Subject: Five-axis gantry machining centre, six a year

Hello,

We machine large moulds and aircraft parts under contract, and we build the machines for our own halls. We need a five-axis gantry machining centre, six a year. Please design the bare machine. The control cabinet, pumps, guards and tool magazine are separate work.

The tool must reach 11 m along, 3 m across and 1 m up and down. The head turns ±200° about the vertical and tilts ±105°. Rapids are 30 m/min along and across, 20 m/min vertically and 30 rpm on both rotary axes. The spindle takes HSK-A63 tools up to 7 kg and gives 37 kW and 24,000 rpm.

With the rotary axes locked, we rough with 8 kN sideways at a tool tip 120 mm beyond the spindle nose. With all five axes moving we need 1 kN there. A finishing cut of 500 N may push the tip aside by 0.1 mm at most. No axis may drop or swing when power fails.

The table carries 7,000 kg/m². Our clamps need 28 mm T-slots (DIN 650), at most 400 mm apart.

Each machine gets a plot of 15 x 7.5 m on a flat slab without a pit, with M20 anchors and an allowance of 90 t. In operation nothing may stand above 6 m; for erection the crane hook reaches 8 m. The supply is 400 V, with 100 kW for axes and spindle. Coolant and chips fly, so motors, boxes and head must meet IP54. Emergency stops follow ISO 13850, at both ends and along the side where people walk.

A crashed spindle must be changed within a shift, without disturbing the tilt bearings.

Our shop and its suppliers cut, bend, weld, anneal, turn, mill, grind, cut gears, cast, forge, mould plastics and rubber, print parts and build electronics. Cutting tables take 3,000 x 1,500 mm. The mill takes only 850 x 500 mm and no weldments; the large grinder removes 0.5 mm at most.

Regards,
Head of machine building

The designer's answer:

**What moves, and where it runs**

The plot settles the first question. A table of about 13 m that moves 11 m under a fixed gantry needs 24 m of floor, and I have 15. So the table stays still and the gantry travels.

It could travel on rails at the floor, on tall legs. The gantry with its head will weigh about 9 t. At 4 m/s² that is 36 kN, acting near the beam's centre, 2.99 m up. Floor rails would see over 100 kN m of pitching. Rails on walls 1,930 high bring the lever down to 1.05 m and the moment to 38 kN m. I take the walls. They stand 4,200 apart, with a table 3,486 wide between them.

Across the machine, a saddle on the front of a single beam is easier to reach. But saddle, ram and head weigh about 2.6 t. Hung 0.54 m from the beam's middle (half of a 500 beam, half the ram and the guides), they twist it with 14 kN m, and the twist changes along Y. I split the beam into two girders with a slot 660 wide and put the saddle in the slot, so its weight hangs between them.

Each girder has chords of 160 x 40 with centres 880 apart. The chords alone give 2 x 160 x 40 x 440² = 2.5e9 mm⁴ a girder. Under 25.5 kN at mid-span, over 5,190 between the feet, the pair sags 0.07 mm.

With its tip at the table top, the tool works 2.9 m below the upper Y rails. An 8 kN push along the machine therefore loads the lower guides with 8 x 2,906 / 932 = 25 kN. That is why there are rails under the girders as well, and a yoke that closes the saddle beneath them.

**True seats without a large mill**

Cast walls would need a mill 13 m long. Welded S235 plate needs none to make its shape, but it warps by more than the grinder can take off. So I don't machine the long seats. Rails, racks, guide blocks and most joints between weldments sit in steel-filled epoxy, nominally 6 mm thick, cast against masters or mates set by laser. The resin bears 150 MPa and the screws press it with about 25.

The table must be ground, so it comes as six panels. Each has wide strips on narrower spacers on a 25 mm deck, and the gaps between strips are the T-slots, 337 apart. No slot has to be milled. Ring welds through holes in deck and spacers keep beads out of the slots. After annealing and pressing, the tops and slot flanks are ground, the slots to 28 H12.

At 7,000 kg/m² the deck spans 508 between girders: 0.0687 x 508² / 8 over 25² / 6 gives 21 MPa. Cross ties 120 wide at 400 pitch pass 0.0687 x 400 / 120 = 0.23 MPa on average into the grout, and about 0.35 at the worst place.

Six machines a year pay for no dies. Plates are cut by plasma or laser, flats and hollow sections are sawn, and weldments are annealed before the holes for rails and guide blocks are drilled. Long plates are butt-welded from lengths that fit the cutting table.

**Linear axes**

Ball screws 11 m long would whip, so X runs on racks, module 4. A 36 N m motor through 16:1 gives 36 x 16 x 0.9 / 0.0424 = 12.2 kN at the pinion. Two on each wall, working against each other, take out the backlash. Together they give 49 kN: 8 for the cut and 41 to accelerate 9 t and the motors' own rotors. At 30 m/min the motors turn at 1,800 rpm of their 2,000. Y uses two of the same drives, 24 kN for 2.6 t.

Z moves 12.1 kN. One screw beside the ram would stand 268 off its axis and cock it, so there are two, 50 x 20, one on each side. Each gives 15 x 2 x 0.9 x 2π / 0.02 = 8.5 kN. Two 40 mm balance cylinders at 48 bar carry the weight. If they lose pressure, the motors' 17 kN still hold it, and both motors have brakes.

The ram is 380 square with side walls of 20. With a 120 tool on the table, the tip is 2,080 below the lower guide blocks, which sit 710 under the upper ones. Counting the side walls only, I = 183e6 mm⁴, and 8 kN moves the tip by 8,000 x 2,080² x 2,790 / (3 x 210,000 x 183e6) = 0.84 mm; 500 N moves it by 0.05.

**The head**

C is driven directly by a torque motor of 800 N m around a hollow sleeve, whose bore of 90 passes the lines for fork and spindle. A needs about the same torque, but the C motor is 240 long and an arm offers 139 between its inner pad and the cover. So A gets a motor 70 long with 152 N m, geared 5:1 to 740. Six springs of 800 N at a radius of 97 turn a second, thin wheel against the pinion's other flanks and close the play up to 6 x 800 x 0.097 = 466 N m. With a load factor of 1.5, the teeth carry (740 + 466) x 1.5 / 0.125 = 14,500 N on the first wheel's width of 30 at the motor's rated torque, and 466 x 1.5 / 0.125 = 5,600 N on the thin one's 12. That makes 1,440 and 1,420 MPa on the flanks, where this steel endures about 1,500. The margin is thin, so their wear is to be tested. At the motor's peak, 1,200 N m on the axis, the first wheel's flanks see about 1,690, so those peaks must be counted against the steel's life before release, or capped.

The locked cut makes 8 x 0.4 = 3.2 kN m about either axis, far more than any motor here. Spring-applied clamps hold 4 kN m and open by oil, so they also close when power fails. At the ram's foot the same cut makes 8 x 0.98 = 7.8 kN m, or up to 9.5 kN on one of the eight M12 screws. The fork's eight stand on a smaller circle and see up to 11.7. Class 8.8 allows each about 40 of preload.

Fork and spindle housing are ductile iron, sand-cast, because they are hollow all round. Their bearing and pilot bores are ground in line. Pinion and wheels are 16MnCr5, hobbed and case-hardened; their teeth are not ground.

The spindle's lines end in one plug on a tube behind the right arm's cover. The cover and four screws come off, the plug draws back, and once its eight collar screws are out the spindle leaves downward with the trunnions untouched.

**Lines, erection and service**

Three energy chains, with radii of 250, 200 and 150, bring the lines from a plug box and a hose manifold on the right wall to the ram. In the sleeve C twists them by 200° over 810 mm, or 247° a metre, and I buy lines rated for 360.

Bed sections and walls are levelled on screws, grouted and anchored. Panels, rails and racks follow, then feet, X drives and beam. The saddle goes in from above with the ram in it. The ram's top then rises to 3,500 + 2,835 = 6,335, which leaves 1.6 m for slings under the hook. Yoke and head come from below; the Z motors and thrust bearings go on from above.

**Check against the brief**

The model below can't be released yet: it lacks the buyer's choice of taper, and the other answers and sums that are named here as open.

- Reach of 11 x 3 x 1 m, ±200° and ±105°: met by the axes' travels; the stops lie beyond. An upright tool longer than 60 meets the table before Z ends, so a 120 tool uses 940 of the 1,000.
- Rapids: met by the drives' ratings. Z runs its motors at their full 2,000 rpm.
- Spindle and 7 kg tool: met by the bought spindle.
- 8 kN locked: missed at the tool's joint. Clamps and head screws hold, but the joint sees 8 x 0.12 = 0.96 kN m. With the 18 kN drawbar pull usual for HSK-A63, its 63 face opens at about 18 x 0.0315 = 0.57, so a 120 tool is limited to some 4.7 kN. The ram would give 0.84 mm at 8 kN. No cheap change cures the joint, so I ask the buyer: will a cut safely below 4.7 kN do, at a limit that the spindle's maker confirms, or should the spindle take HSK-A100 (about 45 x 0.05 = 2.25 kN m), with other tools, a larger head and less speed?
- 1 kN with five axes moving: the motors have the torque, 400 N m of 740 and 800, but a cut free of tooth play isn't shown. About A, spindle and tool hang below the axis and the housing lies above it, which adds some (75 x 0.037 + 7 x 0.38 - 66 x 0.044) x 9.81 = 25 N m. Springs of 560 N would yield at 326 N m, about 0.8 kN, and the tooth play would mark the cut; those of 800 N hold 466 against the 425. The 41 left must cover the springs' tolerance and A's acceleration, which are still to be worked out; stronger springs would load the teeth further.
- 0.1 mm at 500 N: the ram takes 0.05; guides, bearings and beam are to be tested.
- Holding without power: brakes and clamps are fitted; to be tested.
- Table load and T-slots: met, with 21 MPa in a deck that yields at 235, 0.35 on a grout of 60, and slots of 28 H12 at 337, against 400.
- Plot: met, 13,540 x 6,565. Height: met, 5,305 with the ram up. Hook height, flat slab without a pit and M20 anchors: met.
- Mass: about 75 t by estimate, against 90; to be weighed. A fully laden table adds 3.486 x 13.08 x 7 = 319 t, so I ask the buyer whether the slab bears that on top of the 90.
- Power: not shown. The motors' shaft ratings add up to 93 kW before losses. Full cut and full rapids don't coincide, but the spindle can run up during rapids, so the losses must be worked out or the drives' joint draw held to 100.
- IP54: to be tested.
- Emergency stops: places met, with four on the walls' inner faces and two sunk into the left one; their function is to be tested with the cabinet.
- Spindle change: tilt bearings untouched, met; the time is to be tested.

There are two more weak spots. At the end of Y with the head laid flat, a tool longer than 305 can strike the wall's upper edge, which stands 15 proud, and one longer than 320 its face, so the control, which is separate work, must limit the work envelope by the tool's length. On the wall's face an emergency stop would already meet a tool of 220, and a smashed stop may fail whoever presses it next. The two between the ends of the left wall therefore sit in niches behind windows 180 square. Their buttons end 10 inside the face, with 70 free round each for a hand, and only a tool over 330 that enters the window can still reach them. The four at the ends lie 800 past X's travel, where no tool under √(500² + 770²) - 280 = 638 touches them, and stay in plain view. And the power cables bend at only about nine diameters in the Z chain, so their life needs a test.

design.py (build123d, millimetres) builds the pieces and their assembly, and ends with product, the parts list, where each made piece names the folder of its shop programs. Its other words: bodies: what moves as one, the first standing still; joins: how the copies of a body hold; joints: a tree, each at 0 in the pose drawn; stops: copies that meet at the end of a range; couples: gears, screws, belts and cables; followers: pushed along until they touch; cables: drawn only; order: each copy with the way it comes from, and how far; show: about six seconds of the product at work; pushed: stays until it is moved on; carries: the load of its use; yearly: how many are made in a year; spec: the ratings, loads, sizes and flows of such a product; drives: what moves each axis; tools: tool points with their payload; tolerances: datums, sizes and fits that matter, by piece. Part 1 of 7:

FILE: design.py
"""High-rail five-axis gantry machining centre: welded walls and bed, double crossbeam, saddle, ram and fork head.

x runs across the machine (its Y axis), y along the walls (its X axis), z up. The origin is the middle of the floor.
"""
import math

from build123d import *


GROUND = 0.2                        # what grinding takes off a plate that isn't welded
# No weldment fits the mill, and the grinder takes 0.5 at most. So the seats of rails, blocks, racks and rack drives, and the joints between weldments, are moulded in
# steel-filled epoxy, 2 to 10 thick, against masters or mates that are set by laser; it bears 150 MPa, and the screws press it with 25
CHOCK, SEAT_STOCK = 6, 0.5
THROUGH = 4000                      # deeper than any piece
LEAD_IN = 1                         # chamfer on spigots, seats and bores
EDGE_BREAK, EDGE_R, STONED_R, CORNER_R = 0.3, 0.5, 0.2, 2       # chamfer or round on cut edges, the round on ground edges and on thick plates' corners
PRESS, SHRINK = 0.02, 0.06          # interference of a pressed ring (N7 bores, m5 shafts), and of a hub that is shrunk on
NIP = 0.3                           # gap under a cap that clamps a bearing

# Walls and bed are levelled on screws that stand on steel pads, and are then grouted. The grout carries them: 0.35 MPa under the ties at the table's full load
GROUT, FLOOR_PAD, LEVELLER, WRAP = 20, (90, 10), (24, 60), 0.5

# Walls. Long plates are butt-welded from lengths that fit the cutting table
WALL_HALF, WALL_TOP, SKIN = 6650, 1930, 20
WALL_IN, WALL_STEP, WALL_OUT = 2100, 2965, 3070
SHOULDER_LOW, SHOULDER_HIGH, OVERHANG = 1200, 1490, 120
SHOULDER_WIDE, SHOULDER_UP, SHOULDER_MITRE, SHOULDER_MIDDLE, SHOULDER_END = 300, 7.5, 21, 4500, 4436
PORT_D = 210
UPPER_PORT_Z, UPPER_PITCH = 1655, 450
OUTER_PORT_Z, INNER_PORT_Z, LOWER_PITCH = 600, 690, 400
POCKET_W, POCKET_TOP, POCKET_PITCH, POCKET_FIRST, POCKET_LAST = 200, 220, 800, 600, 6470
LOWER_SEAMS, UPPER_SEAMS, SOLE_SEAM = (1000, 3400, 5800), (1125, 3825), 2600
SOLE_W, SOLE_T, SOLE_PROUD, ANCHOR_D, LEVELLER_OFF = 200, 30, 15, 22, 45
BELT_Z, BELT_W, BELT_T = 785, 120, 12
RIB_T, BULKHEAD_PITCH, BULKHEAD_FIRST = 15, 800, 200
LAND_W, LAND_T, LAND_L, LAND_LIP = 220, 50, 4500, (25, 12)
LAND_X = (2195, 2870)
TROUGH_FLOOR, TROUGH_T, TROUGH_SLOPE, TROUGH_R, TROUGH_L = 1825, 10, 52, 16, 2700
END_R = 32
WALL_INSIDE, SOLE_TOP = WALL_HALF - SKIN, GROUT + SOLE_T
SOLE_X = (WALL_IN + SOLE_W / 2, WALL_OUT + SOLE_PROUD - SOLE_W / 2)
LAND_UNDER = WALL_TOP - LAND_T
TROUGH_X = sum(LAND_X) / 2
END_SLOPE = math.degrees(math.atan2(OVERHANG, SHOULDER_HIGH - SHOULDER_LOW))
SHOULDER_SLOPE = math.degrees(math.atan2(WALL_OUT - WALL_STEP, SHOULDER_HIGH - SHOULDER_LOW))

# Bed and table: three sections that are screwed between the walls, and six panels that are levelled on them
# The T-slots (DIN 650, 28 for M24) are gaps between strips on spacers
# A panel is welded face down on a flat bed, annealed there and pressed flat to 0.3; then its top and both flanks of every slot are ground, the slots to 28 H12
TIE_H, TIE_W, TIE_WALL, TIE_PITCH, TIE_LAST, END_TIE_Y = 200, 120, 8, 400, 6300, 6480
TIE_FLANGE, TIE_BOLT_Z, TIE_BOLT_SPAN, FLANGED_TIES = (270, 20), 255, 60, (0, 1600, 2800, 4000, 5200)
BED_FOOT_X, BED_FOOT_Y = 730, (600, 1800, 2600, 4200, 5800)
BED_HALF, BED_TOP, BED_SEAM = 1585, 470, -125
GIRDER_W, GIRDER_WALL, EYE_GIRDER_WALL, GIRDER_X, GIRDER_CHOCK = 150, 10, 16, (-982, 0, 982), 80
WINDOW, WINDOW_Z, WINDOW_X = (210, 245, 45), 205, (-1000, -650, 50, 400, 1100, 1450)
HATCH, HATCH_Z, HATCH_X = (150, 145, 20), 158, (-1325, -275, 775)
TABLE_L, DECK_T, SPACER_T, STRIP_T = 13080, 25, 20, 30
SLOT_PITCH, SLOT_W, SLOT_HEAD, LANES = 337, 28, 48, 10
EDGE_STRIP_W, EDGE_SPACER_W, EDGE_SCREWS, TABLE_DOWEL = 44, 35, 10, (20, 70)       # screws in each edge of a panel
EYE_D, EYE_PITCH, EYE_LANES = 135, 1090, (0, 3, 6, 9)
PANELS, PANEL_GAP, EYE_SCREWS, RING_WELDS = 6, 4, (30, 32), (70, 110)      # in an eye: along and across; the welds' holes in spacer and deck
TIE_TOP, FLANGE_Z = GROUT + TIE_H, GROUT + TIE_FLANGE[0] / 2
BED_L, GIRDER_L, GIRDER_H, PANEL_L = 2 * WALL_INSIDE / 3, TABLE_L / 3, BED_TOP - TIE_TOP, TABLE_L / PANELS - PANEL_GAP
TIE_END = WALL_IN - CHOCK - TIE_FLANGE[1]
DECK_LOW, DECK_SEAM = BED_TOP + CHOCK, 2 * SLOT_PITCH
DECK_TOP = DECK_LOW + DECK_T
TABLE_HALF = LANES / 2 * SLOT_PITCH + SLOT_W / 2 + EDGE_STRIP_W
EDGE_SCREW_X = TABLE_HALF - EDGE_SPACER_W / 2

# Roller guides: rail width and height, screw, block width, length and height, block holes, block screw
GUIDES = {55: (53, 44, 14, 100, 184, 80, 75, 12), 45: (45, 38, 12, 86, 153, 60, 60, 10)}
X_RAIL_X, X_RAIL_L, X_RAIL_LENGTHS, X_RAIL_PITCH, X_BLOCK_Y = (2260, 2905), 12300, 5, 60, (-390, 0, 390)
X_LENGTH = X_RAIL_L // X_RAIL_LENGTHS
Y_RAIL_Y, Y_RAIL_L, Y_RAIL_PITCH, Y_BLOCK_X = 380, 4000, 60, 280
Z_RAIL_Y, Z_RAIL_L, Z_RAIL_PITCH, Z_RAIL_LOW, Z_BLOCK_Z = 150, 1980, 52.5, 2320, (2630, 3340)
X_RAIL_Z = WALL_TOP + CHOCK
RAIL_CHOCKS, BLOCK_CHOCK, RACK_CHOCK = {55: (80, 8), 45: (60, 8)}, (110, 5), (30, 15)      # moulded seats: width, and height of the shoulders

# Travels, and where the axes stand
X_TRAVEL, Y_TRAVEL, Z_TRAVEL, C_SWING, A_SWING = 11000, 3000, 1000, 200, 105
X_OVER, Y_OVER, Z_OVER = 60, 50, 20       # from each end of the travel to its buffer; braking from rapid takes 30, 19 and 14
X_AT, Y_AT, Z_UP = 2060, 630, 190

# Rack drives of X and Y: helical module 4, 20 teeth, behind 16:1 planetary reducers
PINION_D, RACK_W, RACK_H, RACK_PITCH, REDUCTION = 4 * 20 / math.cos(math.radians(19.5)), 35, 39, 125, 16
PINION_DROP, NECK_D, REDUCER_PCD, REDUCER_H = 202, 110, 140, 210
DRIVE_PLATE, DRIVE_HOLES, DRIVE_JACKS, DRIVE_WELL = (200, 280, 15), (150, 240), (70, 250), 170
SERVOS = {"feed": (192, 320, 180, 215, 38, 80, 14), "Z": (126, 300, 110, 130, 24, 50, 9)}    # flange, length, pilot, circle, shaft, its length, hole
X_PINION_X, X_PINION_Y, X_RACK_L, RACK_SEAT = 2580, 190, 12000, (4000, 100, 60)
Y_PINION_X, Y_RACK_FACE, Y_RACK_L, Y_LEDGE = 528, 265, 4400, (60, 40)
MESH = PINION_D / 2 + 0.5
X_RACK_X, Y_PINION_Y = X_PINION_X - MESH - RACK_W / 2, Y_RACK_FACE - MESH
BUFFER_D, BUFFER_L, X_STOP_X, X_BUFFER_Z, STOP_BLOCK, STRIKER = 63, 70, 2610, 1885, (300, 100, 100), 80
STRIKER_Y, MAGNET_L = 480, 60
TAPE_W, TAPE_T, TAPE_SIDE, X_TAPE_X, Y_TAPE_Y, Z_TAPE_Y, READER_Y, READER_HOLES, Z_READER_Z = 16, 3, 21, 2830, 465, -105, 195, 40, 3100
READER_FOOT, READER_GAP, READER_THREAD, READER_BOLTS = (60, 24), 1, 26, [(s * READER_HOLES / 2, 0) for s in (-1, 1)]

# Central lubrication: a metering distributor under each foot and on each side of the saddle, and a brush on each rack
DISTRIBUTOR, DISTRIBUTOR_HOLES, FOOT_OILER, SADDLE_OILER = (100, 44, 30), 80, (2740, 78), (267, 3250)
BRUSH_FLANGE, BRUSH_HOLES, BRUSH_STEM, BRUSH_W, Y_BRUSH_X = (64, 24, 8), 48, 16, 30, 358
Z_OIL_DROP = 110

# Feet
FOOT_X, FOOT_W, FOOT_LOW, FOOT_TOP, FOOT_SKIN, FOOT_PLATE = 2595, 810, X_RAIL_Z + GUIDES[55][5], 2480, 15, 30
PAD_W, PAD_T = 190, 35
FOOT_LIGHT, FOOT_LIGHT_Z, FOOT_LIGHT_PITCH, FOOT_HAND_Z = (115, 120, 25), 2325, 200, 2160
FOOT_WELL, FOOT_BOLT_X, FOOT_BOLT_Y, FOOT_DOWEL = (400, 700), (-260, 260), (-300, -120, 120, 300), ((260, 0), (-260, 0))
FOOT_JACK_Y, DRIVER_HOLE = 210, 22
FOOT_FLOOR = FOOT_LOW + CHOCK + PAD_T
FOOT_DECK, FOOT_ROOF = FOOT_FLOOR + FOOT_PLATE, FOOT_TOP - CHOCK - FOOT_PLATE

# Crossbeam: two box girders with a slot between them for the saddle
BEAM_HALF, BEAM_D, BEAM_TOP, SLOT_HALF, SLOT_END = 3000, 1020, 3500, 330, 2260
BEAM_PORT_D, BEAM_PORT_PITCH, BEAM_PORT_LAST, BEAM_PORT_Z = 195, 375, 2840, (2755, 3260)
CHORD_W, CHORD_T, GIRDER_RIB_X = 160, 40, (-1875, -1125, -375, 375, 1125, 1875)
END_LIGHT, END_LIGHT_Y, ROOF_WELL, ROOF_LID, HAND_SLOT = (300, 210, 50), 200, (640, 860), (690, 920, 4), (130, 40, 250)
CHORD_HIGH, CHORD_LOW = BEAM_TOP - GUIDES[55][1], FOOT_TOP + GUIDES[55][1]
BEAM_INSIDE = BEAM_D / 2 - SKIN
BOX_L = BEAM_HALF - 2 * SKIN - SLOT_END
BOX_X = SLOT_END + SKIN + BOX_L / 2

# Saddle
SADDLE_TOP, SADDLE_LOW, SADDLE_HALF, SADDLE_NECK, SADDLE_FLARE = 3725, 2300, 450, 385, 425
TOP_SEAT_T, SEAT_T, BACK_T, CHEEK_T, PAN_T, HOOD_T, HOOD_SKIRT, COLLAR = 40, 40, 25, 30, 20, 4, 125, (560, 450, 40)
SADDLE_FRONT, SADDLE_REAR, CHEEK_SLOT = -205, 290, (-88, 38)
YOKE_PAD_T, DRIVE_LANE = 35, (-300, 45)
SEAT_HIGH, SEAT_LOW = CHORD_HIGH + GUIDES[55][5], CHORD_LOW - GUIDES[55][5] - CHOCK - YOKE_PAD_T
SADDLE_ROOF, SEAT_UNDER = SEAT_HIGH + CHOCK, SEAT_LOW - SEAT_T
SEAT_TOP = SADDLE_ROOF + TOP_SEAT_T
SHELF_TOP, SHELF_T, SHELF_END, SHELF_Y, SHELF_DOG = 2950, 30, 675, (-322, -95), (160, 80, 20)
DOG_X, Y_BUFFER_Z = SLOT_END - BUFFER_L - Y_TRAVEL / 2 - Y_OVER, SHELF_TOP - SHELF_T - SHELF_DOG[1] / 2
HOOD_SCREW_X, PAN_SCREW_X, PAN_SCREW_Y, COLLAR_SCREWS = (-300, 0, 300), (-250, 250), (-250, 0, 250), (380, 428)

# Ram
RAM, RAM_LOW, RAM_TOP, RAM_SIDE, RAM_FACE, RAM_FOOT = 380, 2280, 5115, 20, 15, 40
RAM_LIGHT, RAM_LIGHT_PITCH, RAM_LIGHT_TOP, RAM_LIGHTS, RAM_SIDE_PORT = (275, 235, 45), 352, 5034, 7, 110
YOKE_SHIM = (13, 24, 3)       # peeled to fit, so that the welded saddle needn't match the guides
RAM_SEAT, RAM_INSIDE = RAM / 2 + CHOCK, RAM / 2 - RAM_SIDE
CHEEK_X = RAM_SEAT + GUIDES[45][5] + CHOCK
RAM_HATCH, RAM_HATCH_SCREWS = (324, 275, 2), [(x, z) for x in (-151, 151) for z in (-95, 0, 95)] + [(x, z) for x in (-50, 50) for z in (-128, 128)]
CHEEK_OUT = CHEEK_X + CHEEK_T
YOKE_BOLTS = [(s * x, y) for s in (-1, 1) for x, y in [((CHEEK_X + CHEEK_OUT) / 2, y) for y in (-146, 60, 240)] + [(100, SADDLE_FRONT - BACK_T / 2), (200, SADDLE_REAR + BACK_T / 2)]]

# Z drive: ball screws 50 x 20, 8M belts 2:1, balance cylinders
SCREW_X, SCREW_Y, SCREW_D, SCREW_LEAD = 268, -25, 50, 20
NUT_D, NUT_L, NUT_FLANGE, NUT_PCD, Z_BUFFER = 75, 110, (110, 16), 93, (52, 70, 20)       # a buffer gives half its length
THRUST_SEAT = SEAT_TOP - SEAT_STOCK
NUT_HIGH = THRUST_SEAT - Z_BUFFER[2] - Z_OVER - NUT_L
NUT_Z, SUPPORT_TOP, THRUST_Z = NUT_HIGH - Z_UP, NUT_HIGH - Z_TRAVEL - Z_OVER - Z_BUFFER[2], THRUST_SEAT + 10
BRACKET_W, BRACKET_NECK, BRACKET_H, BRACKET_NOSE, BRACKET_GRIP, BRACKET_BOLTS = 114, 76, 50, 56, 96, (94, 30)
THRUST_D, THRUST_PCD, SUPPORT_D, SUPPORT_PCD, SUPPORT_FLANGE = 124, 102, 115, 136, 150
SUPPORT_BEARING, FOOT_NUT, SUPPORT_COVER_T = (25, 52, 18), (25, 38, 7), 6
SCREW_FOOT = SUPPORT_TOP - 8 - SUPPORT_BEARING[2]
BELT_PITCH, BELT_L, BELT_WIDE, PULLEY_TEETH, PULLEY_Z, PULLEY_H = 8, 656, 30, (44, 22), THRUST_Z + 57, 40
PULLEY_HUB, PULLEY_SLIT, PULLEY_SCREW_AT, PULLEY_FIT = (54, 16), 1.5, (18.5, 8), 0.02       # the motor pulley's clamping hub, and the seat of its screw
Z_MOTOR_X, RISER, MOTOR_PLATE, RISER_SPAN, RISER_HOLES = 358, (90, 25, 45), (132, 196, 12), 163, 70
BRACKET_DOWEL_Y, DRIVE_WASHER, RISER_WASHER = 22, (13, 30, 6), (8.4, 16, 1.6)
CYLINDER_X, CYLINDER_Y, CYLINDER_D, ROD_D, LUG, LUG_Z = 225, 72, 55, 32, (60, 55, 50), 4320
CYLINDER_FLOOR, PISTON_L, GLAND_L, STROKE_SPARE, PORT_BOSS = 25, 25, 30, 15, (16, 36, 30)      # the pistons stay 5 off their ends when the buffers have given
CYLINDER_STROKE = Z_TRAVEL + 2 * (Z_OVER + STROKE_SPARE)
ACCUMULATOR_D, ACCUMULATOR_L, ACCUMULATOR_Y, ACCUMULATOR_Z, ACCUMULATOR_HOLES = 170, 520, 150, 2950, (190, 300)
PULLEY_D = [n * BELT_PITCH / math.pi for n in PULLEY_TEETH]
BELT_FREE = BELT_L - BELT_PITCH * sum(PULLEY_TEETH) / 2
BELT_CENTRES = (BELT_FREE + math.sqrt(BELT_FREE ** 2 - 2 * (PULLEY_D[0] - PULLEY_D[1]) ** 2)) / 4
Z_MOTOR_Y = SCREW_Y - math.sqrt(BELT_CENTRES ** 2 - (Z_MOTOR_X - SCREW_X) ** 2)
RISER_TOP = THRUST_SEAT + RISER[2]

# Head. Heights count from the pivot, where A crosses C
PIVOT_Z = 1700
FORK_HALF, FORK_R, FORK_TOP, FORK_GAP, FORK_SWING = 235, 160, 360, 125, 256
FORK_WALL, FORK_ROOF, FORK_FLOOR, FORK_PAD, FORK_PAD_R, FORK_SEAM = 20, 28, 145, 147, 128, 200
GRILLE, GRILLE_Z, GROOVE_Z = (250, 34, 8), (305, 237), (142, 184)
COVER_OUT, COVER_RIM, COVER_WALL, GASKET_T, GASKET_FREE = 292, 7, 6, 1, 1.2
COVER_BASE, COVER_CROWN = (143, -143, 341, 142, 25), (135, -70, 289, 110, 60)     # half width, low, high, radius below and above
COVER_SCREWS = [(0, -151), (-80, 350), (80, 350)] + [(s * y, z) for s in (-1, 1) for y, z in ((107, -107), (151, 10), (151, 160), (151, 310))]
HOUSING_HALF, HOUSING_D, HOUSING_LOW, HOUSING_TOP, HOUSING_ROOM, HOUSING_SEAT, HOUSING_SIDE, HOUSING_BOSS = 118, 260, -110, 205, 186, 45, 107, 164
SPINDLE_D, SPINDLE_PCD, NOSE, LID_D, LID_T, LID_PCD = 180, 204, 280, 212, 6, 198
# C axis
CABLE_BORE, SPIGOT_D, SLEEVE_FLANGE, FORK_PCD, ROTOR_PCD, CLAMP_PCD, NECK_PCD, TUBE_PCD, STATOR_PCD = 90, 160, 300, 260, 148, 264, 352, 315, 272
NECK_OUT, NECK_FLARE, FLANGE_T, TUBE_D, STATOR_D, TUBE_TOP, CAP_T = 335, 376, 30 - GROUND, 330, 300, 890, 30
NECK_TOP = RAM_LOW - PIVOT_Z - FLANGE_T
C_BEARING_Z, C_CLAMP_Z, C_ROTOR_Z, C_STATOR_L, C_UPPER_Z, SLEEVE_TOP, SLEEVE_T = 420, 480, 630, 240, 900, 945, 16
HEAD_BOLTS = [(sx * x, sy * 170) for sx in (-1, 1) for sy in (-1, 1) for x in (125, 165)]
HEAD_DOWELS = [(-170, 120), (170, -120)]
C_HOSE_Z, C_HOSE_R, C_HOSE_AT, C_PORT_R, C_CLAMP_T, C_CLAMP_SUNK, CAP_FLOAT = 632, 195, 45, 133, 75, 20, 0.6
# C turns more than once, so its stop is a loose ring, which a pin of the sleeve drags along until the ring's slots end on two shoulder screws
STOP_RING, STOP_TOOTH, STOP_RING_SWING, STOP_PIN, STOP_PIN_AT, STOP_SLOT_R, STOP_BOLT = (210, 299, 15), (88, 24), 38, (16, 45), 45, 124, (16, 12)
# A axis: torque motor, pinion and split wheel 5:1, greased. Straight teeth
# The inner wheel carries: at 740 N m and a load factor of 1.5 its flanks bear 1440 MPa. Six springs turn the outer wheel against the pinion's other flanks with 466 N m,
# so that the mesh has no play at any tooth, and follows what hardening has left of run-out. The teeth are hobbed and hardened, and not ground
MODULE, PINION_TEETH, WHEEL_TEETH, SHIFT, BACKLASH, WHEEL_W, WHEEL_RECESS = 2.5, 20, 100, 0.4, 0.1, (30, 12), 10
# Springs: wire, outside, active coils, free and fitted length; 800 N each, at 800 MPa in the wire
SPRING, SPRING_PCD, SPRING_POCKET, POCKET_R, WHEEL_BOSS, GUIDE_SCREW, SETTING_D = (3.2, 16, 3.5, 33.5, 28), 194, (34, 16.4), 3, 156, (8, 6, 6), 8
A_CENTRES = MODULE * (PINION_TEETH + WHEEL_TEETH) / 2
A_BEARING, A_SEAL_D, TRUNNION_PILOT, TRUNNION_BORE, TRUNNION_PCD, RETAINER_PCD, A_CLAMP_PCD = (140, 175, 16), 165, 104, 88, 122, 194, 225
WHEEL_X, CARRIER_X, CARRIER_T, A_STATOR_D, A_STATOR_PCD, A_ROTOR_PCD = 160, 194, 12, 250, 226, 104
CARRIER_BOLT_R, CARRIER_BOLT_AT, CARRIER_DOWEL_AT, CAP_PCD, ENCODER_PCD = 73, (0, -50, 50, -98, 98), (-74, 74), 88, 42
A_STOP_AT, A_STOP_SCREW, ENCODER_PIN, ENCODER_PIN_END = 120, 12, (10, 50), 146
BOARD, BOARD_HOLES, BOARD_Z, STANDOFF_L, BOARD_TRUNK = (90, 56, 1.6), (80, 46), 195, 12, 32
# The spindle's bundle: its place in the sleeve, its lay, its bend into the bridge, and the free loop in the right arm
BUNDLE_X, BUNDLE_D, LAY, BRIDGE_R, CLAMP_X, LOOP_Z, LOOP_R, PLUG_END = 10, 44, 500, 60, FORK_PAD, 298, 105, 125
BUNDLE_CLAMP_T, BUNDLE_BOLTS, DRAIN_D, DRAIN_X = 10, [(y, 248) for y in (-18, 18)], 8, 200

# Energy chains: width, height, bend radius, link pitch
CHAINS = {"X": (170, 70, 250, 125), "Y": (150, 70, 200, 100), "Z": (86, 70, 150, 70)}
GROMMET_HOLES = (40, 60)
X_CHAIN_X, X_CHAIN_END, X_CHAIN_HIGH, ARM_UNDER, ARM_T, TRAY = 3190, 770, 1810, 1900, 10, (220, 80, 6)
Y_CHAIN_Y, Y_CHAIN_END, Y_CHAIN_DROP, Y_TRAY_L, Y_TRAY_X, TAB_X, TAB_REACH = 640, -100, 47, 5300, 350, (-350, -60), 740
Z_CHAIN_X, Z_CHAIN_Y, Z_CHAIN_FIXED, Z_CHAIN_MOVING, Z_CHAIN_BOLTS = 60, 242, 3240, 3380, (15, 40)
Z_FIXED_X, Z_MOVING_X = Z_CHAIN_X + CHAINS["Z"][2], Z_CHAIN_X - CHAINS["Z"][2]
X_TRAY_Z = X_CHAIN_HIGH - 2 * CHAINS["X"][2] - CHAINS["X"][1] / 2
Y_CHAIN_HIGH = SADDLE_ROOF - Y_CHAIN_DROP - CHAINS["Y"][1] / 2
Y_TRAY_Z = Y_CHAIN_HIGH - 2 * CHAINS["Y"][2] - CHAINS["Y"][1] / 2

# Boxes: length, width, height and screw. Plugs and hose couplings stand on boxes of their own, 60 apart where the trunk lines end
CASES = {"Base box": (380, 260, 120, 6), "Base manifold": (380, 140, 50, 6), "Ram box": (260, 160, 70, 6), "Ram manifold": (260, 160, 70, 6),
         "Encoder box": (120, 100, 50, 5), "Stop box": (80, 80, 60, 5)}
CASE_FOOT, SOCKET_PITCH, SMALL_PITCH, GLAND_H, HEAD_PLUG_H = 6, 60, 30, 30, 70
BASE_X, BASE_Y, BASE_Z, CONNECTOR_PLATE = 3270, -210, {"Base box": 1540, "Base manifold": 1180}, (3480, 1000, 1720)
RAM_BOX_Y, SHELF_WINDOW, SCUPPER = {"Ram box": 83, "Ram manifold": -83}, (210, 124), (30, 16, 140)
GANTRY_BOX_AT, SADDLE_BOX_AT, RISE_Y, CABLE_RISER = (3080, 620), (-280, 646), 300, (1000, 150, 50, 5)
# Emergency stops: on the inner faces at both ends of each wall, and along the left one where the table is walked on. There they are sunk into the wall, out of the tools' way
STOP_BOX_Z, STOP_END_Y, STOP_SIDE_Y = 1420, 14 * UPPER_PITCH, 5 * UPPER_PITCH
STOP_WINDOW, STOP_SUNK, STOP_NICHE = 180, 110, (200, 120, 10)      # the niche's inner width, height and plate

POWER, SIGNAL, WATER, OIL, AIR, COOLANT, LUBE = "orange rubber", "green rubber", "blue rubber", "black rubber", "grey rubber", "white rubber", "yellow plastic"
CONTROL = "grey plastic"
# What runs through the chains: diameter, sheath, its place across the chain, how far outside the X chain's middle it lies, and the column and row of its socket on the base
LINES = {
    "X1": (18, POWER, -66, 9, 0, 3), "X2": (18, POWER, -66, -10, 0, 2), "X3": (18, POWER, -47, 9, 1, 3), "X4": (18, POWER, -47, -10, 1, 2),
    "gantry bus": (8, SIGNAL, -66, -24, 0, 1), "right foot": (6, LUBE, -66, 22, 0, 1), "left foot": (6, LUBE, -47, 22, 1, 1),
    "Y1": (18, POWER, 65, 9, 5, 2), "Y2": (18, POWER, 46, 9, 4, 2), "Z1": (12, POWER, 65, -7, 5, 1), "Z2": (12, POWER, 46, -7, 4, 1),
    "saddle bus": (8, SIGNAL, 46, 24, 4, 3), "right cheek": (6, LUBE, 69, 22, 5, 1), "left cheek": (6, LUBE, 61, 22, 4, 1),
    "C": (16, POWER, 28, -15.5, 3, 0), "earth": (15, POWER, 28, 0.5, 3, 1), "A": (12, POWER, 28, 14.5, 3, 2), "ram bus": (8, SIGNAL, 28, 25, 3, 3),
    "W": (15, POWER, 12, -19, 2, 0), "V": (15, POWER, 12, -3.5, 2, 1), "U": (15, POWER, 12, 12, 2, 2), "sensors": (8, SIGNAL, 12, 24, 2, 3),
    "air": (8, AIR, -0.5, -17, 2, 0), "nuts": (6, LUBE, -0.5, -8, 3, 0), "release": (6, OIL, -0.5, 0, 4, 0), "A clamp": (6, OIL, -0.5, 8, 5, 0), "C clamp": (6, OIL, -0.5, 16, 3, 1),
    "return": (22, WATER, -24.5, -18.5, 0, 0), "coolant": (19, COOLANT, -15, 0, 1, 0), "feed": (22, WATER, -24.5, 18.5, 2, 1)}
STOP_LINES = {"right stops": (6, CONTROL, None, None, 0, 0), "left stops": (6, CONTROL, None, None, 1, 0)}
# The rows of sockets on top of the ram's two boxes: y, pitch and lines
RAM_ROWS = [(113, SOCKET_PITCH, ["C", "earth", "A", "ram bus"]), (53, SOCKET_PITCH, ["W", "V", "U", "sensors"]),
            (-45, 45, ["air", "nuts", "release", "A clamp", "C clamp"]), (-110, 70, ["return", "coolant", "feed"])]
# What leaves those boxes downward for the head: diameter, sheath, x and y
HEAD_LINES = {
    "A": (12, POWER, -82, 43), "W": (12, POWER, -27, 43), "U": (12, POWER, 27, 43), "C": (16, POWER, 82, 43),
    "A encoder": (6, SIGNAL, -82, 83), "V": (12, POWER, -27, 83), "earth": (12, POWER, 27, 83), "tool sensor": (4, SIGNAL, 82, 83),
    "ram board": (6, SIGNAL, -82, 123), "spindle encoder": (6, SIGNAL, -27, 123), "fork board": (6, SIGNAL, 27, 123), "C encoder": (6, SIGNAL, 82, 123),
    "A feed": (8, WATER, -82, -43), "release": (6, OIL, -27, -43), "coolant": (12, COOLANT, 27, -43), "C clamp": (6, OIL, 82, -43),
    "A return": (8, WATER, -82, -83), "feed": (12, WATER, -27, -83), "return": (12, WATER, 27, -83), "air": (6, AIR, 82, -83),
    "C feed": (12, WATER, -27, -123), "C return": (12, WATER, 27, -123), "A clamp": (6, OIL, 82, -123)}

# ISO 4762: head diameter, key and pitch
CAP_SCREWS = {3: (5.5, 2.5, 0.5), 4: (7, 3, 0.7), 5: (8.5, 4, 0.8), 6: (10, 5, 1), 8: (13, 6, 1.25), 10: (16, 8, 1.5), 12: (18, 10, 1.75),
              14: (21, 12, 2), 16: (24, 14, 2), 20: (30, 17, 2.5), 24: (36, 19, 3)}
TAP_DRILL = {3: 2.5, 4: 3.3, 5: 4.2, 6: 5, 8: 6.8, 10: 8.5, 12: 10.2, 14: 12, 16: 14, 20: 17.5, 24: 21}
CLEAR = {3: 3.4, 4: 4.5, 5: 5.5, 6: 6.6, 8: 9, 10: 11, 12: 13.5, 14: 15.5, 16: 17.5, 20: 22}
LARGEST_DRILL = 25
STANDING = (Align.CENTER, Align.CENTER, Align.MIN)
HANGING = (Align.CENTER, Align.CENTER, Align.MAX)


def row(count, pitch, middle=0):
    return [middle + (k - (count - 1) / 2) * pitch for k in range(count)]


def corners(dx, dy, x=0, y=0):
    return [(x + i * dx / 2, y + j * dy / 2) for i in (-1, 1) for j in (-1, 1)]


def polar(r, degrees, x=0, y=0):
    return x + r * math.cos(math.radians(degrees)), y + r * math.sin(math.radians(degrees))


def circle(count, d, start=0, x=0, y=0):
    return [polar(d / 2, start + 360 * k / count, x, y) for k in range(count)]


def tan(degrees):
    return math.tan(math.radians(degrees))


def holes(d, points, face=Plane.XY, depth=None):
    """Holes at points of a face: through all, or so deep."""
    with Locations(face), Locations(*points):
        if depth:
            Cylinder(d / 2, depth, align=HANGING, mode=Mode.SUBTRACT)
        else:
            Hole(d / 2, THROUGH)


def counterbored(size, points, face, sunk, depth=None):
    """Clearance holes for cap screws whose heads lie so far under the face."""
    holes(CLEAR[size], points, face, depth)
    holes(CAP_SCREWS[size][0] + 2, points, face, sunk)


def tapped(size, points, face, depth):
    """Blind threads, with the tap drill running two pitches further."""
    holes(TAP_DRILL[size], points, face, depth + 2 * CAP_SCREWS[size][2])
    holes(size, points, face, depth)


def top(z):
    return Plane.XY.offset(z)


def under(z):
    """A face that looks down: x stays and y turns round."""
    return Plane((0, 0, z), (1, 0, 0), (0, 0, -1))


def turned(outline):
    """Revolves an outline of (diameter, z) or (diameter, z, chamfer) about z."""
    points = []
    for k, (d, z, *cut) in enumerate(outline):
        here = Vector(d / 2, z)
        ends = [Vector(p[0] / 2, p[1]) for p in (outline[k - 1], outline[(k + 1) % len(outline)])]
        points += [here + (end - here).normalized() * cut[0] for end in ends] if cut else [here]
    revolve(Plane.XZ * Face(Wire.make_polygon(points)), Axis.Z)


def cut_edges(plate, thick):
    """The square edges along both faces of a bent plate."""
    def square(edge):
        first, second = (face.normal_at(edge @ 0.5) for face in plate.faces() if edge in face.edges())
        return abs(first.dot(second)) < 0.5

    across = [edge for edge in plate.edges().filter_by(GeomType.LINE) if abs(edge.length - thick) < 0.01]
    return [edge for edge in plate.edges() if edge not in across and square(edge)]


def cut_outlines(plate):
    """The edges on both faces of a flat plate, without those of its drilled holes."""
    levels = plate.faces().filter_by(Plane.XY).group_by(Axis.Z)
    return [edge for face in levels[0] + levels[-1] for wire in face.wires() if wire.length > math.pi * (LARGEST_DRILL + 1) for edge in wire.edges()]


def break_edges(plate):
    chamfer(cut_outlines(plate), EDGE_BREAK)


def break_mouths(face, d):
    """Countersinks the drilled holes of that size in a face."""
    chamfer([edge for edge in face.edges().filter_by(GeomType.CIRCLE) if abs(2 * edge.radius - d) < 0.01], EDGE_BREAK)


def break_ends(bar):
    """Chamfers both sawn ends of a bar along x."""
    ends = bar.faces().filter_by(Plane.YZ).group_by(Axis.X)
    chamfer([edge for face in ends[0] + ends[-1] for edge in face.edges()], EDGE_BREAK)


def flat_bar(length, width, thick, drilled=()):
    """A flat along x on z = 0, with (diameter, points) of through holes."""
    with BuildPart() as bar:
        Box(length, width, thick, align=STANDING)
        for d, points in drilled:
            holes(d, points)
    return bar.part


def sawn_flat(length, width, thick, drilled=()):
    """A flat from the rack, with its sawn ends broken."""
    with BuildPart() as flat:
        add(flat_bar(length, width, thick, drilled))
        break_ends(flat)
    return flat.part


def dressed_flat(length, width, thick, drilled=()):
    """A flat cut from plate, with its edges broken."""
    with BuildPart() as flat:
        add(flat_bar(length, width, thick, drilled))
        break_edges(flat)
    return flat.part


def hollow_bar(length, width, height, wall):
    """A sawn rectangular hollow section along x on z = 0, EN 10210."""
    with BuildPart() as bar:
        with BuildSketch(Plane.YZ):
            with Locations((0, height / 2)):
                RectangleRounded(width, height, 2 * wall)
                RectangleRounded(width - 2 * wall, height - 2 * wall, wall, mode=Mode.SUBTRACT)
        extrude(amount=length / 2, both=True)
        break_ends(bar)
    return bar.part


def case_bolts(name, x=0, y=0, across=False):
    """The four screws of a box, which lies along x or across it."""
    spans = [size - 20 for size in CASES[name][:2]]
    return corners(*(spans[::-1] if across else spans), x, y)


def bent_section(face, thick, radius):
    """The section of a bent plate: one face runs through the points, the metal lies to its left."""
    points = [Vector(p) for p in face]
    ways = [(b - a).normalized() for a, b in zip(points, points[1:])]
    lefts = [Vector(-w.Y, w.X) for w in ways]
    other = [p + (m + n) * (thick / (1 + m.dot(n))) for p, m, n in zip(points, lefts[:1] + lefts, lefts + lefts[-1:])]
    section = Face(Wire.make_polygon(points + other[::-1]))
    for k in range(1, len(points) - 1):
        inner, outer = (other[k], points[k]) if ways[k - 1].cross(ways[k]).Z > 0 else (points[k], other[k])
        for point, r in ((inner, radius), (outer, radius + thick)):
            section = section.fillet_2d(r, [section.vertices().sort_by_distance(point)[0]])
    return section


# ---------------------------------------------------------------- walls
# Upright plates have x along the wall, y at its height above the floor and z through the plate.

POCKETS = [POCKET_FIRST + k * POCKET_PITCH for k in range(7)] + [POCKET_LAST]


def between(stations, start, end):
    """Those of the stations, and their mirror images, that lie on a length, counted from its middle."""
    return sorted({s * y - (start + end) / 2 for y in stations for s in (-1, 1) if start < s * y < end})


def strake(start, end, low, high, port_z, pitch, pockets=False, cut_back=(), window=()):
    """A length of wall plate with its row of ports, and the anchor pockets in its lower edge."""
    with BuildPart() as plate:
        with BuildSketch():
            with Locations((0, (low + high) / 2)):
                Rectangle(end - start, high - low)
            with Locations(*[(y, port_z) for y in between(range(0, WALL_HALF - PORT_D, pitch), start, end)]):
                Circle(PORT_D / 2, mode=Mode.SUBTRACT)
            if pockets:
                with Locations(*[(y, low) for y in between(POCKETS, start, end)]):
                    RectangleRounded(POCKET_W, 2 * (POCKET_TOP - low), 20, mode=Mode.SUBTRACT)
            if cut_back:
                Polygon(*cut_back, align=None, mode=Mode.SUBTRACT)
            if window:
                with Locations(window):
                    RectangleRounded(STOP_WINDOW, STOP_WINDOW, 30, mode=Mode.SUBTRACT)
        extrude(amount=SKIN)
        break_edges(plate)
    return plate.part


def make_outer_middle_plate():
    return strake(-LOWER_SEAMS[0], LOWER_SEAMS[0], SOLE_TOP, SHOULDER_LOW, OUTER_PORT_Z, LOWER_PITCH, pockets=True)


def make_outer_side_plate():
    return strake(*LOWER_SEAMS[:2], SOLE_TOP, SHOULDER_LOW, OUTER_PORT_Z, LOWER_PITCH, pockets=True)


def make_outer_end_plate():
    return strake(LOWER_SEAMS[2], WALL_INSIDE, SOLE_TOP, SHOULDER_LOW, OUTER_PORT_Z, LOWER_PITCH, pockets=True)


def inner_strake(start, end):
    """Its pockets open between the bed's ties, and the flanged ties are screwed to it."""
    with BuildPart() as plate:
        add(strake(start, end, SOLE_TOP, SHOULDER_LOW, INNER_PORT_Z, LOWER_PITCH, pockets=True))
        for y in between(FLANGED_TIES, start, end):
            holes(20, [(x, TIE_BOLT_Z) for x in row(2, TIE_BOLT_SPAN, y)])
    return plate.part


def make_inner_middle_plate():
    return inner_strake(-LOWER_SEAMS[0], LOWER_SEAMS[0])


def make_inner_side_plate():
    return inner_strake(*LOWER_SEAMS[:2])


def make_inner_end_plate():
    return inner_strake(LOWER_SEAMS[2], WALL_INSIDE)


def make_outer_upper_middle_plate():
    return strake(-UPPER_SEAMS[0], UPPER_SEAMS[0], SHOULDER_HIGH, LAND_UNDER, UPPER_PORT_Z, UPPER_PITCH)


def make_outer_upper_side_plate():
    return strake(*UPPER_SEAMS, SHOULDER_HIGH, LAND_UNDER, UPPER_PORT_Z, UPPER_PITCH)


def make_inner_upper_middle_plate():
    return strake(-UPPER_SEAMS[0], UPPER_SEAMS[0], SHOULDER_LOW, LAND_UNDER, UPPER_PORT_Z, UPPER_PITCH)


def make_inner_upper_side_plate():
    """Its window opens onto a sunk emergency stop. The right wall's plates are cut alike, and their windows stay empty."""
    return strake(*UPPER_SEAMS, SHOULDER_LOW, LAND_UNDER, UPPER_PORT_Z, UPPER_PITCH, window=(STOP_SIDE_Y - sum(UPPER_SEAMS) / 2, STOP_BOX_Z))


def stop_seat(y):
    """How far from the machine's middle an emergency stop is screwed on: to the wall at its ends, and to a niche between them."""
    return WALL_IN + (STOP_SUNK if abs(y) < STOP_END_Y / 2 else 0)


def make_stop_niche():
    """A bent channel, open above and below, that is welded behind the window; the stop's box is screwed to z = 0."""
    wide, high, thick = STOP_NICHE
    side, deep = wide / 2, STOP_SUNK - SKIN
    with BuildPart() as niche:
        extrude(Plane.YZ * bent_section([(side, deep), (side, 0), (-side, 0), (-side, deep)], thick, 12), high / 2, both=True)
        chamfer(cut_edges(niche, thick), EDGE_BREAK)
        holes(5, case_bolts("Stop box"))
    return niche.part


def upper_end_strake(low):
    """The last upper plate, cut back under the overhang of the wall's end."""
    start, end = UPPER_SEAMS[1], WALL_INSIDE + OVERHANG
    tip, rise = (end - start) / 2, SKIN * tan(END_SLOPE / 2) + 2
    corner = [(tip - OVERHANG, SHOULDER_LOW), (tip, SHOULDER_LOW), (tip, SHOULDER_HIGH + 3 * rise), (tip - OVERHANG, SHOULDER_LOW + rise)]
    return strake(start, end, low, LAND_UNDER, UPPER_PORT_Z, UPPER_PITCH, cut_back=corner)


def make_outer_upper_end_plate():
    return upper_end_strake(SHOULDER_HIGH)


def make_inner_upper_end_plate():
    with BuildPart() as plate:
        add(upper_end_strake(SHOULDER_LOW))
        holes(5, case_bolts("Stop box", STOP_END_Y - (UPPER_SEAMS[1] + WALL_INSIDE + OVERHANG) / 2, STOP_BOX_Z))
    return plate.part


def make_shoulder_middle():
    return flat_bar(SHOULDER_MIDDLE, SHOULDER_WIDE, SKIN)


def make_shoulder_end():
    half, side, run = SHOULDER_END / 2, SHOULDER_WIDE / 2, SHOULDER_WIDE / 2 * tan(SHOULDER_MITRE)
    with BuildPart() as strip:
        with BuildSketch():
            Polygon((-half, -side), (half - run, -side), (half + run, side), (-half, side), align=None)
        extrude(amount=SKIN)
        break_edges(strip)
    return strip.part


def make_wall_belt():
    return sawn_flat(BED_L, BELT_W, BELT_T)


def anchored(length, stations):
    """Each station has an anchor hole for the foundation's M20 bolt, and a levelling screw."""
    return sawn_flat(length, SOLE_W, SOLE_T, [(ANCHOR_D, [(y - LEVELLER_OFF, 0) for y in stations]), (LEVELLER[0], [(y + LEVELLER_OFF, 0) for y in stations])])


def sole(start, end):
    return anchored(end - start, between(POCKETS, start, end))


def make_middle_sole():
    return sole(-SOLE_SEAM, SOLE_SEAM)


def make_end_sole():
    return sole(SOLE_SEAM, WALL_INSIDE)


def wall_stations(off):
    """Places beside the middle of each anchor pocket, on both soles."""
    return [(x, s * y + off * (s if y > SOLE_SEAM else 1)) for x in SOLE_X for s in (-1, 1) for y in POCKETS]


def make_floor_pad():
    """Round, so that no corner starts a crack in the grout."""
    with BuildPart() as pad:
        Cylinder(FLOOR_PAD[0] / 2, FLOOR_PAD[1], align=STANDING)
    return pad.part


def grout(outline, stations):
    """Poured in shuttering, round the anchors, the levelling screws and their pads. The screws and the pads' rims are taped first, and so keep their room."""
    with BuildPart() as bed:
        extrude(outline, GROUT)
        holes(ANCHOR_D, stations(-LEVELLER_OFF))
        holes(LEVELLER[0] + 2 * WRAP, stations(LEVELLER_OFF))
        holes(FLOOR_PAD[0] + 2 * WRAP, stations(LEVELLER_OFF), top(FLOOR_PAD[1]), FLOOR_PAD[1])
    return bed.part


def make_wall_grout():
    span = SOLE_X[1] - SOLE_X[0]
    with BuildSketch() as outline:
        with Locations((sum(SOLE_X) / 2, 0)):
            Rectangle(span + SOLE_W, 2 * WALL_HALF)
            Rectangle(span - SOLE_W, 2 * (WALL_HALF - SOLE_W / 2), mode=Mode.SUBTRACT)
    return grout(outline.sketch, wall_stations)


def trough_face():
    """The trough's upper face, from its middle: it ends just inside the lands."""
    edge = (LAND_X[1] - LAND_X[0] - LAND_W) / 2 - TROUGH_T * math.sin(math.radians(TROUGH_SLOPE)) - 0.3
    flat = edge - (WALL_TOP - TROUGH_FLOOR) / tan(TROUGH_SLOPE)
    return [(edge, WALL_TOP), (flat, TROUGH_FLOOR), (-flat, TROUGH_FLOOR), (-edge, WALL_TOP)]


def make_trough():
    with BuildPart() as trough:
        extrude(Plane.YZ * Pos(0, -TROUGH_FLOOR) * bent_section(trough_face(), TROUGH_T, TROUGH_R), TROUGH_L / 2, both=True)
        chamfer(cut_edges(trough, TROUGH_T), EDGE_BREAK)
    return trough.part


def make_bulkhead():
    left, right, step = WALL_IN + SKIN - TROUGH_X, WALL_OUT - SKIN - TROUGH_X, WALL_STEP - SKIN - TROUGH_X
    drop, floor = SKIN * tan(SHOULDER_SLOPE / 2), TROUGH_FLOOR - TROUGH_T
    flat = trough_face()[1][0] + TROUGH_T * tan(TROUGH_SLOPE / 2)
    rim = flat + (LAND_UNDER - floor) / tan(TROUGH_SLOPE)
    with BuildPart() as plate:
        with BuildSketch():
            Polygon((left, SOLE_TOP), (right, SOLE_TOP), (right, SHOULDER_LOW - drop), (step, SHOULDER_HIGH - drop), (step, LAND_UNDER), (rim, LAND_UNDER),
                    (flat, floor), (-flat, floor), (-rim, LAND_UNDER), (left, LAND_UNDER), align=None)
            with Locations((left, UPPER_PORT_Z), (step, UPPER_PORT_Z)):     # clear of the ports
                RectangleRounded(80, PORT_D + 40, 30, mode=Mode.SUBTRACT)
            with Locations((0, 1150)):
                RectangleRounded(450, 450, 120, mode=Mode.SUBTRACT)
        extrude(amount=RIB_T)
        break_edges(plate)
    return plate.part


END_FACE = [(0, GROUT), (0, SHOULDER_LOW), (OVERHANG, SHOULDER_HIGH), (OVERHANG, WALL_TOP)]


def wall_end_outline():
    """The end plate in the flat, its bends' starts and length, and how much longer it is than it stands."""
    bend = math.radians(END_SLOPE) * (END_R + 0.43 * SKIN)
    short, long = END_R * tan(END_SLOPE / 2), (END_R + SKIN) * tan(END_SLOPE / 2)
    first = SHOULDER_LOW - short
    second = first + bend + math.hypot(OVERHANG, SHOULDER_HIGH - SHOULDER_LOW) - short - long
    return first, second, bend, second + bend - (SHOULDER_HIGH + long)


def wall_end(hand):
    """The bent end plate: x across the wall from the trough's middle, y outward, z up."""
    inner, step, out = WALL_IN - TROUGH_X, WALL_STEP - TROUGH_X, WALL_OUT - TROUGH_X
    lip = (LAND_X[1] - LAND_X[0] + LAND_W) / 2
    first, second, bend, _ = wall_end_outline()
    slope = Plane((0, 0, SHOULDER_LOW), (1, 0, 0), (0, -math.cos(math.radians(END_SLOPE)), math.sin(math.radians(END_SLOPE))))
    start = END_R * tan(END_SLOPE / 2)
    end = start + second - first - bend
    with BuildPart() as plate:
        extrude(Plane.YZ.offset(inner) * bent_section(END_FACE, SKIN, END_R), out - inner, dir=(1, 0, 0))
        with BuildSketch(slope):
            Polygon((out, start), (out + 10, start), (out + 10, 900), (step, 900), (step, end), align=None)
        extrude(amount=300, both=True, mode=Mode.SUBTRACT)
        with Locations((0, OVERHANG - SKIN / 2, LAND_UNDER)):
            Box(2 * lip, SKIN, WALL_TOP - LAND_UNDER, align=STANDING)
        with BuildSketch(Plane.XZ):
            Polygon(*trough_face()[::-1], align=None)
        extrude(amount=-OVERHANG, mode=Mode.SUBTRACT)
        fillet(cut_edges(plate, SKIN), EDGE_R)
        if hand < 0:
            mirror(about=Plane.YZ, mode=Mode.REPLACE)
    return plate.part


def make_right_wall_end():
    return wall_end(1)


def make_left_wall_end():
    return wall_end(-1)


def land(side):
    with BuildPart() as bar:
        add(sawn_flat(LAND_L, LAND_W, LAND_T, [(14, [(y, LAND_X[side] - X_RAIL_X[side]) for y in row(LAND_L // X_RAIL_PITCH, X_RAIL_PITCH)])]))
        break_mouths(bar.faces().sort_by(Axis.Z)[-1], 14)
    return bar.part


def make_inner_land():
    return land(0)


def make_outer_land():
    return land(1)


def make_land_lip():
    return sawn_flat(LAND_L, *LAND_LIP)


def make_rack_seat():
    length, width, thick = RACK_SEAT
    with BuildPart() as seat:
        Box(length, width, thick, align=STANDING)
        break_ends(seat)
        tapped(8, [(y, (RACK_W - width) / 2) for y in row(length // RACK_PITCH, RACK_PITCH)], top(thick), 26)
    return seat.part


def make_stop_block():
    """Long enough to spread a runaway gantry's 40 kN over the trough's floor; the buffer is screwed into its -x end."""
    with BuildPart() as block:
        Box(*STOP_BLOCK, align=STANDING)
        break_ends(block)
        tapped(12, [(0, X_BUFFER_Z - TROUGH_FLOOR)], Plane((-STOP_BLOCK[0] / 2, 0, 0), (0, -1, 0), (-1, 0, 0)), 26)
    return block.part


def tray(length, bolts):
    """A channel on its back, in which an energy chain lies."""
    width, height, wall = TRAY
    with BuildPart() as channel:
        with BuildSketch(Plane.YZ):
            Rectangle(width, height, align=(Align.CENTER, Align.MIN))
            with Locations((0, wall)):
                Rectangle(width - 2 * wall, height, align=(Align.CENTER, Align.MIN), mode=Mode.SUBTRACT)
        extrude(amount=length / 2, both=True)
        break_ends(channel)
        if bolts:
            holes(CLEAR[6], bolts)
    return channel.part


X_TRAY_L, X_TRAY_Y, X_REST_L, X_REST_Y = 5680, 3585, 5550, -2025
REST_DROP, RAMP_L, RAMP_SLOPE = 15, 250, 15
X_REST_Z = X_CHAIN_HIGH - CHAINS["X"][1] / 2 - REST_DROP - TRAY[2]


def chain_bolts(axis, end, way, y=0):
    """The two screws of a chain's end link, which runs back from its end."""
    return [(end + way * 25, y + s * (CHAINS[axis][0] / 2 - 18)) for s in (-1, 1)]


def make_x_chain_tray():
    return tray(X_TRAY_L, chain_bolts("X", X_CHAIN_END - X_TRAY_Y, 1))


def make_x_chain_rest():
    """Carries the chain's upper run when the gantry is at the near end, so that 3000 of it hang free at most. The chain's moving end clears it by 7 on the thinnest chocks."""
    return tray(X_REST_L, [])


def make_rest_ramp():
    """Leads the sagging run up onto the rest, from 65 below it; z = 0 is its upper face."""
    width, _, thick = TRAY
    with BuildPart() as ramp:
        with BuildSketch(Plane.XZ):
            Polygon((0, 0), (thick * tan(RAMP_SLOPE), -thick), (RAMP_L, -thick), (RAMP_L, 0), align=None)
        extrude(amount=width / 2, both=True)
    return ramp.part


def wall_bracket(wall, low, high):
    reach = X_CHAIN_X + TRAY[0] / 2 - wall
    with BuildPart() as bracket:
        with BuildSketch():
            Polygon((0, low), (40, low), (reach, high - 50), (reach, high), (0, high), align=None)
        extrude(amount=RIB_T)
        break_edges(bracket)
    return bracket.part


def make_tray_bracket():
    return wall_bracket(WALL_OUT, 960, X_TRAY_Z - TRAY[2])


def make_rest_bracket():
    return wall_bracket(WALL_STEP, 1525, X_REST_Z)


def make_connector_plate():
    """Stands off the right wall, 980 ahead of the X chain, so that the lines can fan out. The cabinet's lines reach its two boxes from behind, through the windows."""
    reach, low, high = CONNECTOR_PLATE
    with BuildPart() as plate:
        with BuildSketch():
            Polygon((WALL_OUT, low), (reach, low), (reach, high), (WALL_STEP, high), (WALL_STEP, SHOULDER_HIGH + RIB_T), (WALL_OUT, SHOULDER_LOW + RIB_T), align=None)
            for name, z in BASE_Z.items():
                with Locations((BASE_X, z)):
                    RectangleRounded(CASES[name][0] - 60, CASES[name][1] - 60, 15, mode=Mode.SUBTRACT)
        extrude(amount=RIB_T)
        holes(6, [p for name, z in BASE_Z.items() for p in case_bolts(name, BASE_X, z)])
        break_edges(plate)
    return plate.part


# ---------------------------------------------------------------- bed and table

LANE_X = row(LANES, SLOT_PITCH)
EYE_X, PLAIN_X = [LANE_X[k] for k in EYE_LANES], [x for k, x in enumerate(LANE_X) if k not in EYE_LANES]

RING_WELD_Y, PANEL_EYES = row(4, EYE_PITCH / 2), row(2, EYE_PITCH)
TABLE_BOLTS, TABLE_DOWELS = [(y + EYE_SCREWS[0], 0) for y in row(4, EYE_PITCH)], [(y + PANEL_EYES[1], 0) for y in row(2, 2 * EYE_PITCH)]
EDGE_SCREW_Y = row(EDGE_SCREWS, TABLE_L / PANELS / EDGE_SCREWS)
TIE_BOLTS = [(TIE_BOLT_Z - FLANGE_Z, y) for y in row(2, TIE_BOLT_SPAN)]
TIE_Y = [-TIE_LAST] + row(31, TIE_PITCH) + [TIE_LAST]


def make_cross_tie():
    return hollow_bar(2 * TIE_END, TIE_W, TIE_H, TIE_WALL)


def make_tie_flange():
    return sawn_flat(TIE_FLANGE[0], TIE_W, TIE_FLANGE[1], [(CLEAR[20], TIE_BOLTS)])


def make_bed_foot():
    return anchored(TIE_PITCH - TIE_W, [0])


def make_end_tie():
    return hollow_bar(2 * BED_HALF, TIE_W, TIE_H, TIE_WALL)


def bed_stations(off):
    return [(s * BED_FOOT_X, s * (y + off)) for s in (1, -1) for y in between(BED_FOOT_Y, -WALL_HALF, WALL_HALF)]


def make_bed_grout():
    """It fills the gap under every tie, under both rows of feet and under the bed's faces, before the panels go on."""
    with BuildSketch() as outline:
        with Locations(*[(0, y) for y in TIE_Y + row(2, 2 * END_TIE_Y)]):
            Rectangle(2 * TIE_END, TIE_W)
        with Locations(*[(0, y) for y in row(2, 2 * WALL_HALF - 3 * SKIN)]):
            Rectangle(2 * (WALL_IN - CHOCK), 3 * SKIN)
        with Locations(*[(x, 0) for x in row(2, 2 * BED_FOOT_X)]):
            Rectangle(SOLE_W, 2 * WALL_HALF)
    return grout(outline.sketch, bed_stations)


def make_bed_girder():
    return hollow_bar(GIRDER_L, GIRDER_W, GIRDER_H, GIRDER_WALL)


def make_eye_girder():
    """Lies under a row of the table's round holes, and takes the screws and the dowels that hold the panels."""
    with BuildPart() as girder:
        add(hollow_bar(GIRDER_L, GIRDER_W, GIRDER_H, EYE_GIRDER_WALL))
        holes(16, TABLE_BOLTS, top(GIRDER_H), EYE_GIRDER_WALL)
        holes(TABLE_DOWEL[0], TABLE_DOWELS, top(GIRDER_H), EYE_GIRDER_WALL)
    return girder.part


def make_bed_side():
    return sawn_flat(BED_L, GIRDER_H, SKIN)
